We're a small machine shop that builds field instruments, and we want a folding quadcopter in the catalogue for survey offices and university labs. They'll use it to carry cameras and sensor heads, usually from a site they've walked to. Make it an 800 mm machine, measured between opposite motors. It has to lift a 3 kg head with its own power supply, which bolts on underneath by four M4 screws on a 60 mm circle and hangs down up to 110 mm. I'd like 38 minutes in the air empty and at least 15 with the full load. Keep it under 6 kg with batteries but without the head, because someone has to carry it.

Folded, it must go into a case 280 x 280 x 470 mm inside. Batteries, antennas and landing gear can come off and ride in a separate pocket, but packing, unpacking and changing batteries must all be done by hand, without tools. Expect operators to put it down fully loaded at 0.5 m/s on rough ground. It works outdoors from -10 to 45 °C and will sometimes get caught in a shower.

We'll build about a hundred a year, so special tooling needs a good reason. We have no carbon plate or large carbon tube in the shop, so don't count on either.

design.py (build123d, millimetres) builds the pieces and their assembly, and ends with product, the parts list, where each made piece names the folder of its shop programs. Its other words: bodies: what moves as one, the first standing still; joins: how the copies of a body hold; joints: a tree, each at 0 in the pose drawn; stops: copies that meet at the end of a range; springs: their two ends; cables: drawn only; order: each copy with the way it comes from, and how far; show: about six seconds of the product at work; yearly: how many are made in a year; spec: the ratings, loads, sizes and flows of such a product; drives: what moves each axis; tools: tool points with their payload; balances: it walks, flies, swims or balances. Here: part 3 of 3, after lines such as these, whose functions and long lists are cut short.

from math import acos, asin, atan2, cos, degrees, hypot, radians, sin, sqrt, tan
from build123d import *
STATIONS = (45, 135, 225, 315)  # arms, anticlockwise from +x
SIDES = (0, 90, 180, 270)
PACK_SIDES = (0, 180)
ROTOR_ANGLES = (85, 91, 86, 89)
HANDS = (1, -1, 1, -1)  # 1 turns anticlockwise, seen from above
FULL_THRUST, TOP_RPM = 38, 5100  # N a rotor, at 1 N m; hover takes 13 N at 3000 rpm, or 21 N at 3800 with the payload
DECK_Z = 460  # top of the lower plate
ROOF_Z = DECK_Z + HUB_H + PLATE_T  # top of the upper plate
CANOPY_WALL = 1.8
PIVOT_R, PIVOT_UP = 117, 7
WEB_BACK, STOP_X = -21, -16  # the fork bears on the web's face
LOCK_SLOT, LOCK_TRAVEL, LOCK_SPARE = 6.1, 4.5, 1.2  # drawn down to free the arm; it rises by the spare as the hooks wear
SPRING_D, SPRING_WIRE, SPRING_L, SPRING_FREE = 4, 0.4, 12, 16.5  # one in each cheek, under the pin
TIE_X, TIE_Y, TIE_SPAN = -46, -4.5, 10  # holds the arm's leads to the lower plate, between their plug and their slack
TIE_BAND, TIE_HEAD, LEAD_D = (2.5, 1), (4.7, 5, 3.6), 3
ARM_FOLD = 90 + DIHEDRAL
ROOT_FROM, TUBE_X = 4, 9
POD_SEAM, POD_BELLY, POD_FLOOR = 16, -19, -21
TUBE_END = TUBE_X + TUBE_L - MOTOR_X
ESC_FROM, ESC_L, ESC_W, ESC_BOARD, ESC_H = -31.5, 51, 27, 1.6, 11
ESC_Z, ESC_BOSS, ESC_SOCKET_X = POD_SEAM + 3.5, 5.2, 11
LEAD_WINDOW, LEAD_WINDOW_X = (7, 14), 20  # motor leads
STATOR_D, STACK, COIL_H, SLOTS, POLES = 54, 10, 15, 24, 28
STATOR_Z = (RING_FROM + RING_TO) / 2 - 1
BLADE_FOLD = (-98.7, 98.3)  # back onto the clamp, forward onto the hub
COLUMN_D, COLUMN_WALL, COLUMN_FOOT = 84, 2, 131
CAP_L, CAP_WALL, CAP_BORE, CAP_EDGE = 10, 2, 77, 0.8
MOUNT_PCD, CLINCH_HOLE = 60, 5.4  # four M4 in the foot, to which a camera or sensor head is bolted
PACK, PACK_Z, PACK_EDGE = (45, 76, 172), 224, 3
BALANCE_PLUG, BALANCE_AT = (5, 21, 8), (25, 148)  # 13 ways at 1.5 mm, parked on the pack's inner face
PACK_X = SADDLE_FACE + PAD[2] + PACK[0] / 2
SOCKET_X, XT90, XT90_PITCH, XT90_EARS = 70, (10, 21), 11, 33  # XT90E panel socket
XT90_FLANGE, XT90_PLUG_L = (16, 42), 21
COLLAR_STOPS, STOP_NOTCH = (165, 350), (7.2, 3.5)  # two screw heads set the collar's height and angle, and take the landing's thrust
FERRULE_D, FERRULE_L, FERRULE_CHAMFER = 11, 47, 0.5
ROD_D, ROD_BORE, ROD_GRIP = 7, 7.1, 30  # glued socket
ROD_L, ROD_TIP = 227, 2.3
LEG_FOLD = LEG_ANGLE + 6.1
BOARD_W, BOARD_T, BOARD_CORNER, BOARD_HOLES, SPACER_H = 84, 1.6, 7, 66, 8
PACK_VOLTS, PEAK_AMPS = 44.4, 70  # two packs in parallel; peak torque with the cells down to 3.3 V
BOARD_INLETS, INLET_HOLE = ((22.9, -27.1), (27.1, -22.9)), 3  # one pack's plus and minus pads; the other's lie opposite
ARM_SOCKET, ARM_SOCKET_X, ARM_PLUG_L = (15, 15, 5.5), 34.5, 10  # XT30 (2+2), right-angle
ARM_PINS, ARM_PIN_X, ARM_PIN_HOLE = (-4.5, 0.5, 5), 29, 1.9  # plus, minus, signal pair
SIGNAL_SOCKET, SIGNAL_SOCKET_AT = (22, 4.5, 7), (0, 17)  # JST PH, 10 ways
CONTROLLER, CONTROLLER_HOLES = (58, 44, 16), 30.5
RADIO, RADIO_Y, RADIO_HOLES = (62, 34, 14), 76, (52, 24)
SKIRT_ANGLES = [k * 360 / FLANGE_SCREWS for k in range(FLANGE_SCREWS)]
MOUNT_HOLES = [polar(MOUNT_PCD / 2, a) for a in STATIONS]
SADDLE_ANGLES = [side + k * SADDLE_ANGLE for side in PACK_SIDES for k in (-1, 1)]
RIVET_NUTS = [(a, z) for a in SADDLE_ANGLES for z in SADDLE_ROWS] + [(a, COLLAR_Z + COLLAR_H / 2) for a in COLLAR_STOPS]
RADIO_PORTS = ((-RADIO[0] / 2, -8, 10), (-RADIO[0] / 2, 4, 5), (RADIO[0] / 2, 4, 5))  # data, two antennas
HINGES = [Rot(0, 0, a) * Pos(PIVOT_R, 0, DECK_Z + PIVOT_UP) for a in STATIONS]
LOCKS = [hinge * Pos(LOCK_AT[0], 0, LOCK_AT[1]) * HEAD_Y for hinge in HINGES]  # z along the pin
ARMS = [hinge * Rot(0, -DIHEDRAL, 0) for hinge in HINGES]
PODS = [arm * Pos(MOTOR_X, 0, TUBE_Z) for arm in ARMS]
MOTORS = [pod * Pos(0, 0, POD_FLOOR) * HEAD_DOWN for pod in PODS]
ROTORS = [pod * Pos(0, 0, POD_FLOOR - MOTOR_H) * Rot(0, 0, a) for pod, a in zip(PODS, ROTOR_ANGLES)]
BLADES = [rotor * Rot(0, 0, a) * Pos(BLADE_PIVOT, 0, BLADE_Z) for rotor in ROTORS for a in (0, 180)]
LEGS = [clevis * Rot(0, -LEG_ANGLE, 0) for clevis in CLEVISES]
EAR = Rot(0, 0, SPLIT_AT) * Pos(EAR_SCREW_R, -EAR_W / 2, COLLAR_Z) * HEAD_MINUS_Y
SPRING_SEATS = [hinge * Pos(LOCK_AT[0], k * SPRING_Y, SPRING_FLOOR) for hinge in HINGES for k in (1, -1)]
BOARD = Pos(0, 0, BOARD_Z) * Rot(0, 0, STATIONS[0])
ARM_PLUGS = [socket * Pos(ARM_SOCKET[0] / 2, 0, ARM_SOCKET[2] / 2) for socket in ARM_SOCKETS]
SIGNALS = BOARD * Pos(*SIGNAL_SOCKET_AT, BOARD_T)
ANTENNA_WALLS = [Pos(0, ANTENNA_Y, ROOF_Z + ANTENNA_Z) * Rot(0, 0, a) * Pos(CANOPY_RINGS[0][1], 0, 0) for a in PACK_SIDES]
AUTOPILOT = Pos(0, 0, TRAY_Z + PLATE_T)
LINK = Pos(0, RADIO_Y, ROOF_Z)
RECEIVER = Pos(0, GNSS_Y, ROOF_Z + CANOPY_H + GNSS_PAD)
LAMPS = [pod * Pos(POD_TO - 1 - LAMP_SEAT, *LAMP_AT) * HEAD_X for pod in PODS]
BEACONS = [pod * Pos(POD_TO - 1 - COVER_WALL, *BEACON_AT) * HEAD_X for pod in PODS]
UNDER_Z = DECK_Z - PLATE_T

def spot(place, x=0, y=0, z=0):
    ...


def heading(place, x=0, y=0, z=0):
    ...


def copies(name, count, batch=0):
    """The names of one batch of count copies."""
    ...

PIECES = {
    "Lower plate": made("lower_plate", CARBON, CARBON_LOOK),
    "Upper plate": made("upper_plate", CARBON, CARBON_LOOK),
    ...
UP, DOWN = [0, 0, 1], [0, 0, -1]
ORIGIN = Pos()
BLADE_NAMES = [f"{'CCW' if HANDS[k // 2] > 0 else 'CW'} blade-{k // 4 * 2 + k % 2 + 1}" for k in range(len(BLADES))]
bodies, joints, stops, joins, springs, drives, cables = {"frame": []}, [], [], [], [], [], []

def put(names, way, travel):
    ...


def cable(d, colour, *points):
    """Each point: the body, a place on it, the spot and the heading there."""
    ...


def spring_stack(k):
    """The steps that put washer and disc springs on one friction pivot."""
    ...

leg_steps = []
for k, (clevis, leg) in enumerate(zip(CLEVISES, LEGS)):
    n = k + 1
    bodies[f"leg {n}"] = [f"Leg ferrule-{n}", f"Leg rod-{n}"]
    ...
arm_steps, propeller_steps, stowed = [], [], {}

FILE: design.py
for k, (hinge, lock, arm, nacelle, rotor) in enumerate(zip(HINGES, LOCKS, ARMS, PODS, ROTORS)):
    n, out, left, right, above, below = k + 1, heading(arm, x=1), heading(arm, y=1), heading(arm, y=-1), heading(arm, z=1), heading(arm, z=-1)
    one = lambda *names: [f"{name}-{n}" for name in names]
    two = lambda *names: [copy for name in names for copy in copies(name, 2, k)]
    motor_fixed, motor_turning = one("Motor base", "Motor stator") + two("Motor bearing"), one("Motor magnet ring", "Motor bell", "Motor shaft")
    bodies[f"lock {n}"] = one("Lock pin") + two("Lock knob")
    bodies[f"arm {n}"] = (
        one("Arm sleeve", "Sleeve pin", "Arm tube", "Pod", "Pod insert", "Tube screw", "Pod screw", "Pod nut", "Pod cover", "Lamp", "Beacon", "Speed controller")
        + two("Hinge bush", "Sleeve screw", "Inner cover screw", "Outer cover screw", "Speed controller screw")
        + copies("Motor limiter", 4, k)
        + copies("Motor screw", 4, k)
        + motor_fixed
    )
    bodies[f"rotor {n}"] = motor_turning + one("Propeller hub", "Blade clamp") + two("Propeller screw", "Blade washer", "Blade wave washer", "Blade screw")
    trailing = {f"rotor {n}": 90 - ROTOR_ANGLES[k], f"blade fold {2 * n - 1}": -90, f"blade fold {2 * n}": 90}
    stowed.update(trailing)
    first = {f"arm lock {n}": LOCK_TRAVEL, **trailing, **{f"leg fold {j + 1}": LEG_FOLD for j in range(len(LEGS))}}
    joints += [
        {"name": f"arm lock {n}", "type": "slide", "on": "frame", "moves": f"lock {n}", "at": spot(lock), "axis": DOWN, "range": [0, LOCK_TRAVEL]},
        {"name": f"arm fold {n}", "type": "hinge", "on": "frame", "moves": f"arm {n}", "at": spot(hinge), "axis": left, "range": [0, ARM_FOLD], "after": first, "lifted": True, "holds_by": [two("Hinge bush")[1], f"Hinge block-{n}"]},
        {"name": f"rotor {n}", "type": "hinge", "on": f"arm {n}", "moves": f"rotor {n}", "at": spot(rotor), "axis": above},
    ]
    stops += [{"joint": f"arm lock {n}", "at": at, "between": one("Lock pin", end)} for at, end in ((0, "Arm sleeve"), (LOCK_TRAVEL, "Hinge block"))]
    stops += [{"joint": f"arm fold {n}", "at": at, "between": one("Arm sleeve", "Hinge block")} for at in (0, ARM_FOLD)]
    springs += [{"copy": name, "from": ["frame", spot(seat)], "to": [f"lock {n}", spot(seat, z=SPRING_L)]} for name, seat in zip(two("Lock spring"), SPRING_SEATS[2 * k :])]
    drives.append({"joint": f"rotor {n}", "by": one("Motor stator", "Motor magnet ring"), "rated": 0.6, "peak": 1.1, "speed": 6 * TOP_RPM, "brake": False})
    joins += [[bush_name, f"Arm sleeve-{n}", "press"] for bush_name in two("Hinge bush")]
    joins += [one("Arm tube", "Arm sleeve") + ["clamp"], one("Arm tube", "Pod") + ["clamp"], one("Sleeve pin", "Arm sleeve") + ["press"], one("Pod insert", "Pod") + ["press"]]
    joins += [one("Lamp", "Pod cover") + ["glue"], one("Beacon", "Pod cover") + ["glue"], [f"Arm socket-{n}", "Power board-1", "solder"]]
    joins += [[name, f"Pod-{n}", "press"] for name in copies("Motor limiter", 4, k)]  # knurled, and melted in like the insert
    joins.append([f"Lead tie-{n}", "Lower plate-1", "tie"])
    for j in (2 * k, 2 * k + 1):
        bodies[f"blade {j + 1}"] = [BLADE_NAMES[j], f"Blade bush-{j + 1}"]
        joins.append([BLADE_NAMES[j], f"Blade bush-{j + 1}", "overmould"])
        propeller_steps.append({"group": f"blade {j + 1}", "steps": [{"put": [f"Blade bush-{j + 1}"]}, put(BLADE_NAMES[j], below, 10)]})
        joints.append({"name": f"blade fold {j + 1}", "type": "hinge", "on": f"rotor {n}", "moves": f"blade {j + 1}", "at": spot(BLADES[j]), "axis": above, "range": sorted(HANDS[k] * a for a in BLADE_FOLD), "holds_by": [f"Blade wave washer-{j + 1}", BLADE_NAMES[j]]})
        stops += [{"joint": f"blade fold {j + 1}", "at": HANDS[k] * a, "between": [BLADE_NAMES[j], plate]} for a, plate in zip(BLADE_FOLD, one("Blade clamp", "Propeller hub"))]
    arm_steps += [
        {"group": f"cover {n}", "steps": [{"put": one("Pod cover")}, {"put": one("Lamp", "Beacon"), "path": [[10 * v for v in heading(arm, x=-1)], [25 * v for v in below]]}]},
        {"group": f"pod {n}", "steps": [{"put": one("Pod")}, put(one("Pod insert"), below, 10), put(copies("Motor limiter", 4, k), above, 50)]},
        {"group": f"arm {n}", "steps": [
            {"put": one("Arm sleeve")},
            put(two("Hinge bush")[0], left, 10),
            put(two("Hinge bush")[1], right, 10),
            put(one("Sleeve pin"), heading(arm, x=-1), 25),
            put(one("Arm tube"), out, 45),
            put(two("Sleeve screw"), left, 25),
            put(f"@pod {n}", out, 45),
            put(one("Tube screw"), below, 12),
            put(one("Pod screw"), left, 45),
            put(one("Pod nut"), right, 15),
            put(motor_fixed + motor_turning, below, 10),
            put(copies("Motor screw", 4, k), above, 50),
            put(one("Speed controller"), above, 25),
            put(two("Speed controller screw"), above, 25),
            put(f"@cover {n}", above, 50),
            put([two("Inner cover screw")[0], two("Outer cover screw")[0]], left, 15),
            put([two("Inner cover screw")[1], two("Outer cover screw")[1]], right, 15),
        ]},
        put(f"@arm {n}", heading(hinge, x=1), 30),
        put(one("Hinge pin"), left, 60),
        *spring_stack(k),
        put(one("Hinge nut"), right, 12),
        put(two("Lock spring"), UP, 26),
        put(one("Lock pin"), left, 60),
        put(two("Lock knob")[0], left, 12),
        put(two("Lock knob")[1], right, 12),
    ]
    propeller_steps += [  # blades are weighed and paired to 0.02 g, and the propeller is balanced on its pilot bore before it goes on
        {"group": f"propeller {n}", "steps": [
            {"put": one("Propeller hub")},
            put(two("Blade washer"), below, 10),
            *[put(f"@blade {j}", below, 20) for j in (2 * n - 1, 2 * n)],
            put(two("Blade wave washer"), below, 10),
            put(one("Blade clamp"), below, 20),
            put(two("Blade screw"), below, 20),
        ]},
        put(f"@propeller {n}", below, 15),
        put(two("Propeller screw"), below, 22),
    ]

joins += [[name, "Canopy-1", "press"] for name in copies("Canopy insert", 8)]  # knurled, and melted in
joins += [[f"Battery pad-{n}", f"Battery saddle-{n}", "glue"] for n in (1, 2)]
joins += [[f"Strap-{i}", f"Battery-{j}", "tie"] for i in (1, 2) for j in (1, 2)]  # closed by hook and loop
joins += [["Foot cap-1", "Column-1", "glue"], ["Leg collar-1", "Column-1", "clamp"], ["Signal socket-1", "Power board-1", "solder"]]
joins += [[name, "Column-1", "stake"] for name in copies("Rivet nut", len(RIVET_NUTS))]
joins += [[name, "Foot cap-1", "press"] for name in copies("Mount nut", len(MOUNT_HOLES))]
joins += [[name, plate, "snap"] for name in copies("Damper", 4) for plate in ("Upper plate-1", "Controller tray-1")]
joins += [["Thermal pad-1", "Column flange-1", "glue"]]  # it clings by its own tack
joins += [[name, "Power board-1", "solder"] for name in copies("Supply diode", 2)]
joins += [["Receiver pad-1", "Canopy-1", "glue"], ["Satellite receiver-1", "Receiver pad-1", "glue"]]

outward = lambda angle: heading(Rot(0, 0, angle), x=1)
# Every thread in metal that has no locknut or locking patch, the lock knobs' and blade screws' too, is set with medium threadlocker.
order = [
    {"put": ["Column-1"]},
    *[put(f"Rivet nut-{k + 1}", outward(a), 12) for k, (a, _) in enumerate(RIVET_NUTS)],
    *[put(f"Stop screw-{k + 1}", outward(a), 12) for k, a in enumerate(COLLAR_STOPS)],
    {"group": "foot", "steps": [{"put": ["Foot cap-1"]}, put(copies("Mount nut", 4), UP, 15)]},
    put("@foot", DOWN, 15),
    put("Leg collar-1", DOWN, 95),
    put("Collar screw-1", heading(EAR, z=1), 20),
    *[put(f"Battery saddle-{k + 1}", outward(a), 15) for k, a in enumerate(PACK_SIDES)],
    *[put(copies("Saddle screw", 2, k), outward(a), 20) for k, a in enumerate(SADDLE_ANGLES)],
    *[put(f"Battery pad-{k + 1}", outward(a), 35) for k, a in enumerate(PACK_SIDES)],
    {"group": "column head", "steps": [{"put": ["Column flange-1"]}, put("Heat sink-1", DOWN, 15), put("Sink screw-1", UP, 28)]},
    put("@column head", UP, 70),
    *[put(f"Column screw-{k + 1}", outward(a), 12) for k, a in enumerate(SKIRT_ANGLES)],
    *leg_steps,
    {"group": "lower deck", "steps": [
        {"put": ["Lower plate-1"]},
        put(copies("Hinge block", 4), UP, 10),
        put(copies("Lower block screw", 16), DOWN, 12),
        put(copies("Battery socket", 2), UP, 40),
        put(copies("Socket screw", 4), DOWN, 10),
        put(copies("Board spacer", 4), UP, 40),
        put(copies("Spacer screw", 4), DOWN, 10),
    ]},
    put("@lower deck", UP, 15),
    put(copies("Flange screw", 6), UP, 45),
    put("Thermal pad-1", UP, 10),
    {"group": "board", "steps": [{"put": ["Power board-1"]}, put(copies("Arm socket", 4) + ["Signal socket-1"] + copies("Supply diode", 2), UP, 10)]},
    put("@board", UP, 35),
    put(copies("Board screw", 4), UP, 10),
    *arm_steps,
    *[{"put": [f"Arm plug-{k + 1}"], "path": [[8 * v for v in outward(a)], [0, 0, 30]]} for k, a in enumerate(STATIONS)],
    {"put": copies("Lead tie", 4), "in_place": "tied"},
    put(copies("Side panel", 4), UP, 40),
    {"group": "tray", "steps": [{"put": ["Controller tray-1"]}, put("Flight controller-1", UP, 10), put(copies("Controller screw", 4), DOWN, 10)]},
    {"group": "avionics deck", "steps": [
        {"put": ["Upper plate-1"]},
        put(copies("Damper", 4), UP, 10),
        put("Radio-1", UP, 10),
        put(copies("Radio screw", 4), DOWN, 10),
        put("@tray", UP, 20),
    ]},
    put("@avionics deck", UP, 15),
    put(copies("Upper block screw", 16), UP, 12),
    {"group": "canopy", "steps": [
        {"put": ["Canopy-1"]},
        put(copies("Canopy insert", 8), DOWN, 10),
        *[{"put": [f"Antenna socket-{k + 1}"], "path": [[14 * v for v in outward(a + 180)], [0, 0, -20]]} for k, a in enumerate(PACK_SIDES)],
        *[put(f"Antenna nut-{k + 1}", outward(a), 12) for k, a in enumerate(PACK_SIDES)],
        put("Receiver pad-1", UP, 10),
        put("Satellite receiver-1", UP, 10),
    ]},
    put("@canopy", UP, 40),
    *[{"put": copies("Canopy screw", 2, k), "path": [[0, 0, -55], [60 * v for v in outward(a)]]} for k, a in enumerate(SIDES)],
    *[put(f"Antenna-{k + 1}", outward(a), 12) for k, a in enumerate(PACK_SIDES)],
    *[put(f"Battery-{k + 1}", outward(a), 35) for k, a in enumerate(PACK_SIDES)],
    {"put": copies("Strap", 2), "in_place": "wound"},
    put(copies("Battery plug", 2), DOWN, 10),
    *propeller_steps,
]

# Supply: two 44.4 V packs, each fused at 80 A, work in parallel, each behind its own diode on the power board: 12 A in hover (23 A with the payload), 56 A in bursts of full thrust, and 70 A at peak torque with the cells down to 3.3 V.
# It goes by 12 AWG leads and XT90-S plugs to the power board. Either plug's first contact charges the capacitors through 5.6 ohm, at 9 A, before its main contact closes.
# Motor rail, 44.4 V: the board's shunt, then a 20 A fuse, an XT30 (2+2) and two 16 AWG leads to each pod's 30 A speed controller, and three leads on to its motor (20 A peak).
# The motors have no brake or encoder. Each speed controller takes its throttle by a signal pair from the same plug, is set to stop at TOP_RPM and at a quarter of PEAK_AMPS and to let its motor coast, never brake, as the diodes pass nothing back to the packs, and feeds its pod's two lamps at 20 mA.
# Avionics rail, 5 V 2 A: the board's fused regulator, by the ten-way lead (with four throttles, current and each pack's voltage ahead of its diode) to the flight controller, which feeds radio, its fan and receiver; they take 1.5 A.
# Stop: the transmitter's switch stops the motors through radio and flight controller, which wakes with them stopped; pulling both packs' plugs breaks the supply, and one alone does not.
X, MINUS_X, Y, MINUS_Y = (1, 0, 0), (-1, 0, 0), (0, 1, 0), (0, -1, 0)
HINGE_LEAD_Z = 6.5  # over the hinge pin and under the lock pin, where the fold draws only 11 mm
SERVICE_LOOP = ((TIE_X, -4, LEAD_D / 2 - PIVOT_UP, X), (-33.5, -2, 7, UP), (TIE_X, 5, 19.5, MINUS_X), (-58.5, 11, 7, DOWN), (TIE_X, 10, -5, X), (-34, 6, 0, (3, -1.4, 1.8)))  # pays that out, and springs back
PACK_TOP, PLUG_END, CUP_TOP = PACK_Z + PACK[2], UNDER_Z - 2 - XT90_PLUG_L, DECK_Z + 8
for side in (1, -1):
    for colour, pole, start in (("red", -side, (PACK_X + 12, -24)), ("black", side, (PACK_X, -24))):
        cable(4.4, colour, ("frame", ORIGIN, (side * start[0], start[1], PACK_TOP), UP), ("frame", ORIGIN, (side * SOCKET_X, pole * XT90_PITCH / 2, PLUG_END), UP))
    pack, (plug_y, plug_z) = Rot(0, 0, 90 - 90 * side) * Pos(PACK_X, 0, PACK_Z), BALANCE_AT
    for colour, y in (("red", plug_y + 3), ("black", plug_y - 3)):  # balance leads
        cable(2, colour, ("frame", pack, (-2, y, PACK[2]), UP), ("frame", pack, (-13.5, y, PACK[2] + 11), MINUS_X), ("frame", pack, (-(PACK[0] + BALANCE_PLUG[0]) / 2, y, PACK[2] - 2), DOWN), ("frame", pack, (-(PACK[0] + BALANCE_PLUG[0]) / 2, y, plug_z + BALANCE_PLUG[2]), DOWN))
    for colour, pole, (x, y) in zip(("red", "black"), (-side, side), BOARD_INLETS):
        cable(4.4, colour, ("frame", ORIGIN, (side * SOCKET_X, pole * XT90_PITCH / 2, CUP_TOP), UP), ("frame", ORIGIN, (side * 53, pole * 4, CUP_TOP + 17), (-side, 0, 0)), ("frame", BOARD, (side * x, side * y, BOARD_T), DOWN))
for k, (plug_at, hinge, arm, nacelle) in enumerate(zip(ARM_PLUGS, HINGES, ARMS, PODS)):
    limb = f"arm {k + 1}"
    for (d, colour), pin_y, y in zip(((LEAD_D, "red"), (LEAD_D, "black"), (2, "white")), ARM_PINS, (-3.4, 0, 3)):
        cable(d, colour,
              ("frame", plug_at, (ARM_PLUG_L, pin_y, 0), X),
              *[("frame", hinge, (x, y + aside, z), way) for x, aside, z, way in SERVICE_LOOP],
              ("frame", hinge, (STOP_X - 2, y, HINGE_LEAD_Z), X),
              (limb, arm, (ROOT_FROM, y, HINGE_LEAD_Z), X),
              (limb, nacelle, (TUBE_END - 5, y, 4.5), X),
              (limb, nacelle, (-3, y, ESC_Z), UP))
    for y in (-3.5, 0, 3.5):
        cable(2.2, "black", (limb, nacelle, (ESC_SOCKET_X, y, ESC_Z - 7), DOWN), (limb, nacelle, (4, y, -3), DOWN), (limb, nacelle, (12, y, -11), X), (limb, nacelle, (LEAD_WINDOW_X, y, POD_BELLY), DOWN), (limb, nacelle, (LEAD_WINDOW_X, y, POD_FLOOR - STATOR_Z + COIL_H / 2), DOWN))
    for led, side, turn in ((LAMPS[k], -1, []), (BEACONS[k], 1, [(limb, nacelle, (18, 6, 27), MINUS_Y)])):  # long enough to lift the cover off
        beside = [(limb, nacelle, (x, side * ESC_W / 2, 26), X) for x in (ESC_FROM + 8, 13)]
        cable(1, "white", (limb, nacelle, (ESC_FROM + 3, side * (ESC_W / 2 - 1), ESC_Z + ESC_BOARD), UP), *beside, *turn, (limb, led, (0, 0, -4), UP))
PORT_Z = CONTROLLER[2] / 2

cable(3, "grey", ("frame", SIGNALS, (0, 0, SIGNAL_SOCKET[2] - 1), UP), ("frame", ORIGIN, (-4, 12, ROOF_Z - 3), (1, 0, 1.5)), ("frame", ORIGIN, (14, 2, ROOF_Z + 3), (2, -1, 0)), ("frame", ORIGIN, (44, -14, ROOF_Z + 2.5), X), ("frame", ORIGIN, (55, -7, ROOF_Z + 10), (0, 1, 1.1)), ("frame", AUTOPILOT, (44, 0, PORT_Z), MINUS_X), ("frame", AUTOPILOT, (CONTROLLER[0] / 2 - 1, 0, PORT_Z), MINUS_X))
cable(2.4, "grey", ("frame", AUTOPILOT, (1 - CONTROLLER[0] / 2, 0, PORT_Z), MINUS_X), ("frame", AUTOPILOT, (-52, 25, 2), Y), ("frame", LINK, (1 - RADIO[0] / 2, -8, RADIO[2] / 2), X))
cable(2.4, "grey", ("frame", AUTOPILOT, (0, 1 - CONTROLLER[1] / 2, PORT_Z), MINUS_Y), *[("frame", ORIGIN, (x, y, ROOF_Z + 12), way) for x, y, way in ((20, -42, X), (40, -60, MINUS_Y), (20, -78, MINUS_X))], ("frame", RECEIVER, (0, 0, -10), UP), ("frame", RECEIVER, (0, 0, 0), UP))
for side, wall in zip((1, -1), ANTENNA_WALLS):
    cable(1.8, "black", ("frame", LINK, (side * (RADIO[0] / 2 - 1), RADIO_PORTS[1][1], RADIO[2] / 2), (side, 0, 0)), ("frame", ORIGIN, (side * 68, 20, ROOF_Z + 10), MINUS_Y), ("frame", wall, (-CANOPY_WALL - 7, 0, 0), X))

every = lambda name, count, value: {f"{name} {k + 1}": value for k in range(count)}
spin = lambda turns: {f"rotor {k + 1}": 360 * turns * hand for k, hand in enumerate(HANDS)}

product = {
    "name": "Folding quadcopter, 800 mm",
    "yearly": 100,
    "pieces": PIECES,
    "bodies": bodies,
    "joins": joins,
    "joints": joints,
    "stops": stops,
    "springs": springs,
    "drives": drives,
    "tools": [{"on": "Foot cap-1", "at": [0, 0, COLUMN_FOOT - CAP_WALL], "payload_kg": 3}],  # bolted to the mount nuts, with a supply of its own
    "balances": True,
    "cables": cables,
    "order": order,
    "show": [
        {"move": {**stowed, **every("arm lock", 4, LOCK_TRAVEL)}, "seconds": 0.7},
        {"move": every("leg fold", 3, LEG_FOLD), "seconds": 0.4},
        {"move": every("arm fold", 4, ARM_FOLD), "seconds": 1.1},
        {"move": every("arm fold", 4, 0), "seconds": 1.1},
        {"move": {**every("arm lock", 4, 0), **every("leg fold", 3, 0), **every("blade fold", 8, 0)}, "seconds": 0.7},
        {"move": spin(6), "seconds": 2.5, "steady": True},
    ],
    "spec": {
        "grams": 5350, "volts": PACK_VOLTS, "watts": 530, "run_hours": 0.63, "mates": [["Foot cap-1", f"PCD {MOUNT_PCD}"]],
        "loads": [
            {"on": "Pod-1", "newtons": FULL_THRUST, "way": heading(PODS[0], z=1), "at": spot(MOTORS[0])},
            {"on": "Foot cap-1", "newtons": 55, "way": DOWN},  # the payload at full thrust
            {"on": "Leg rod-1", "newtons": 95, "way": UP, "at": spot(LEGS[0], z=ROD_GRIP - FERRULE_L - ROD_L)},  # a laden touchdown at 0.5 m/s
        ],
    },
}
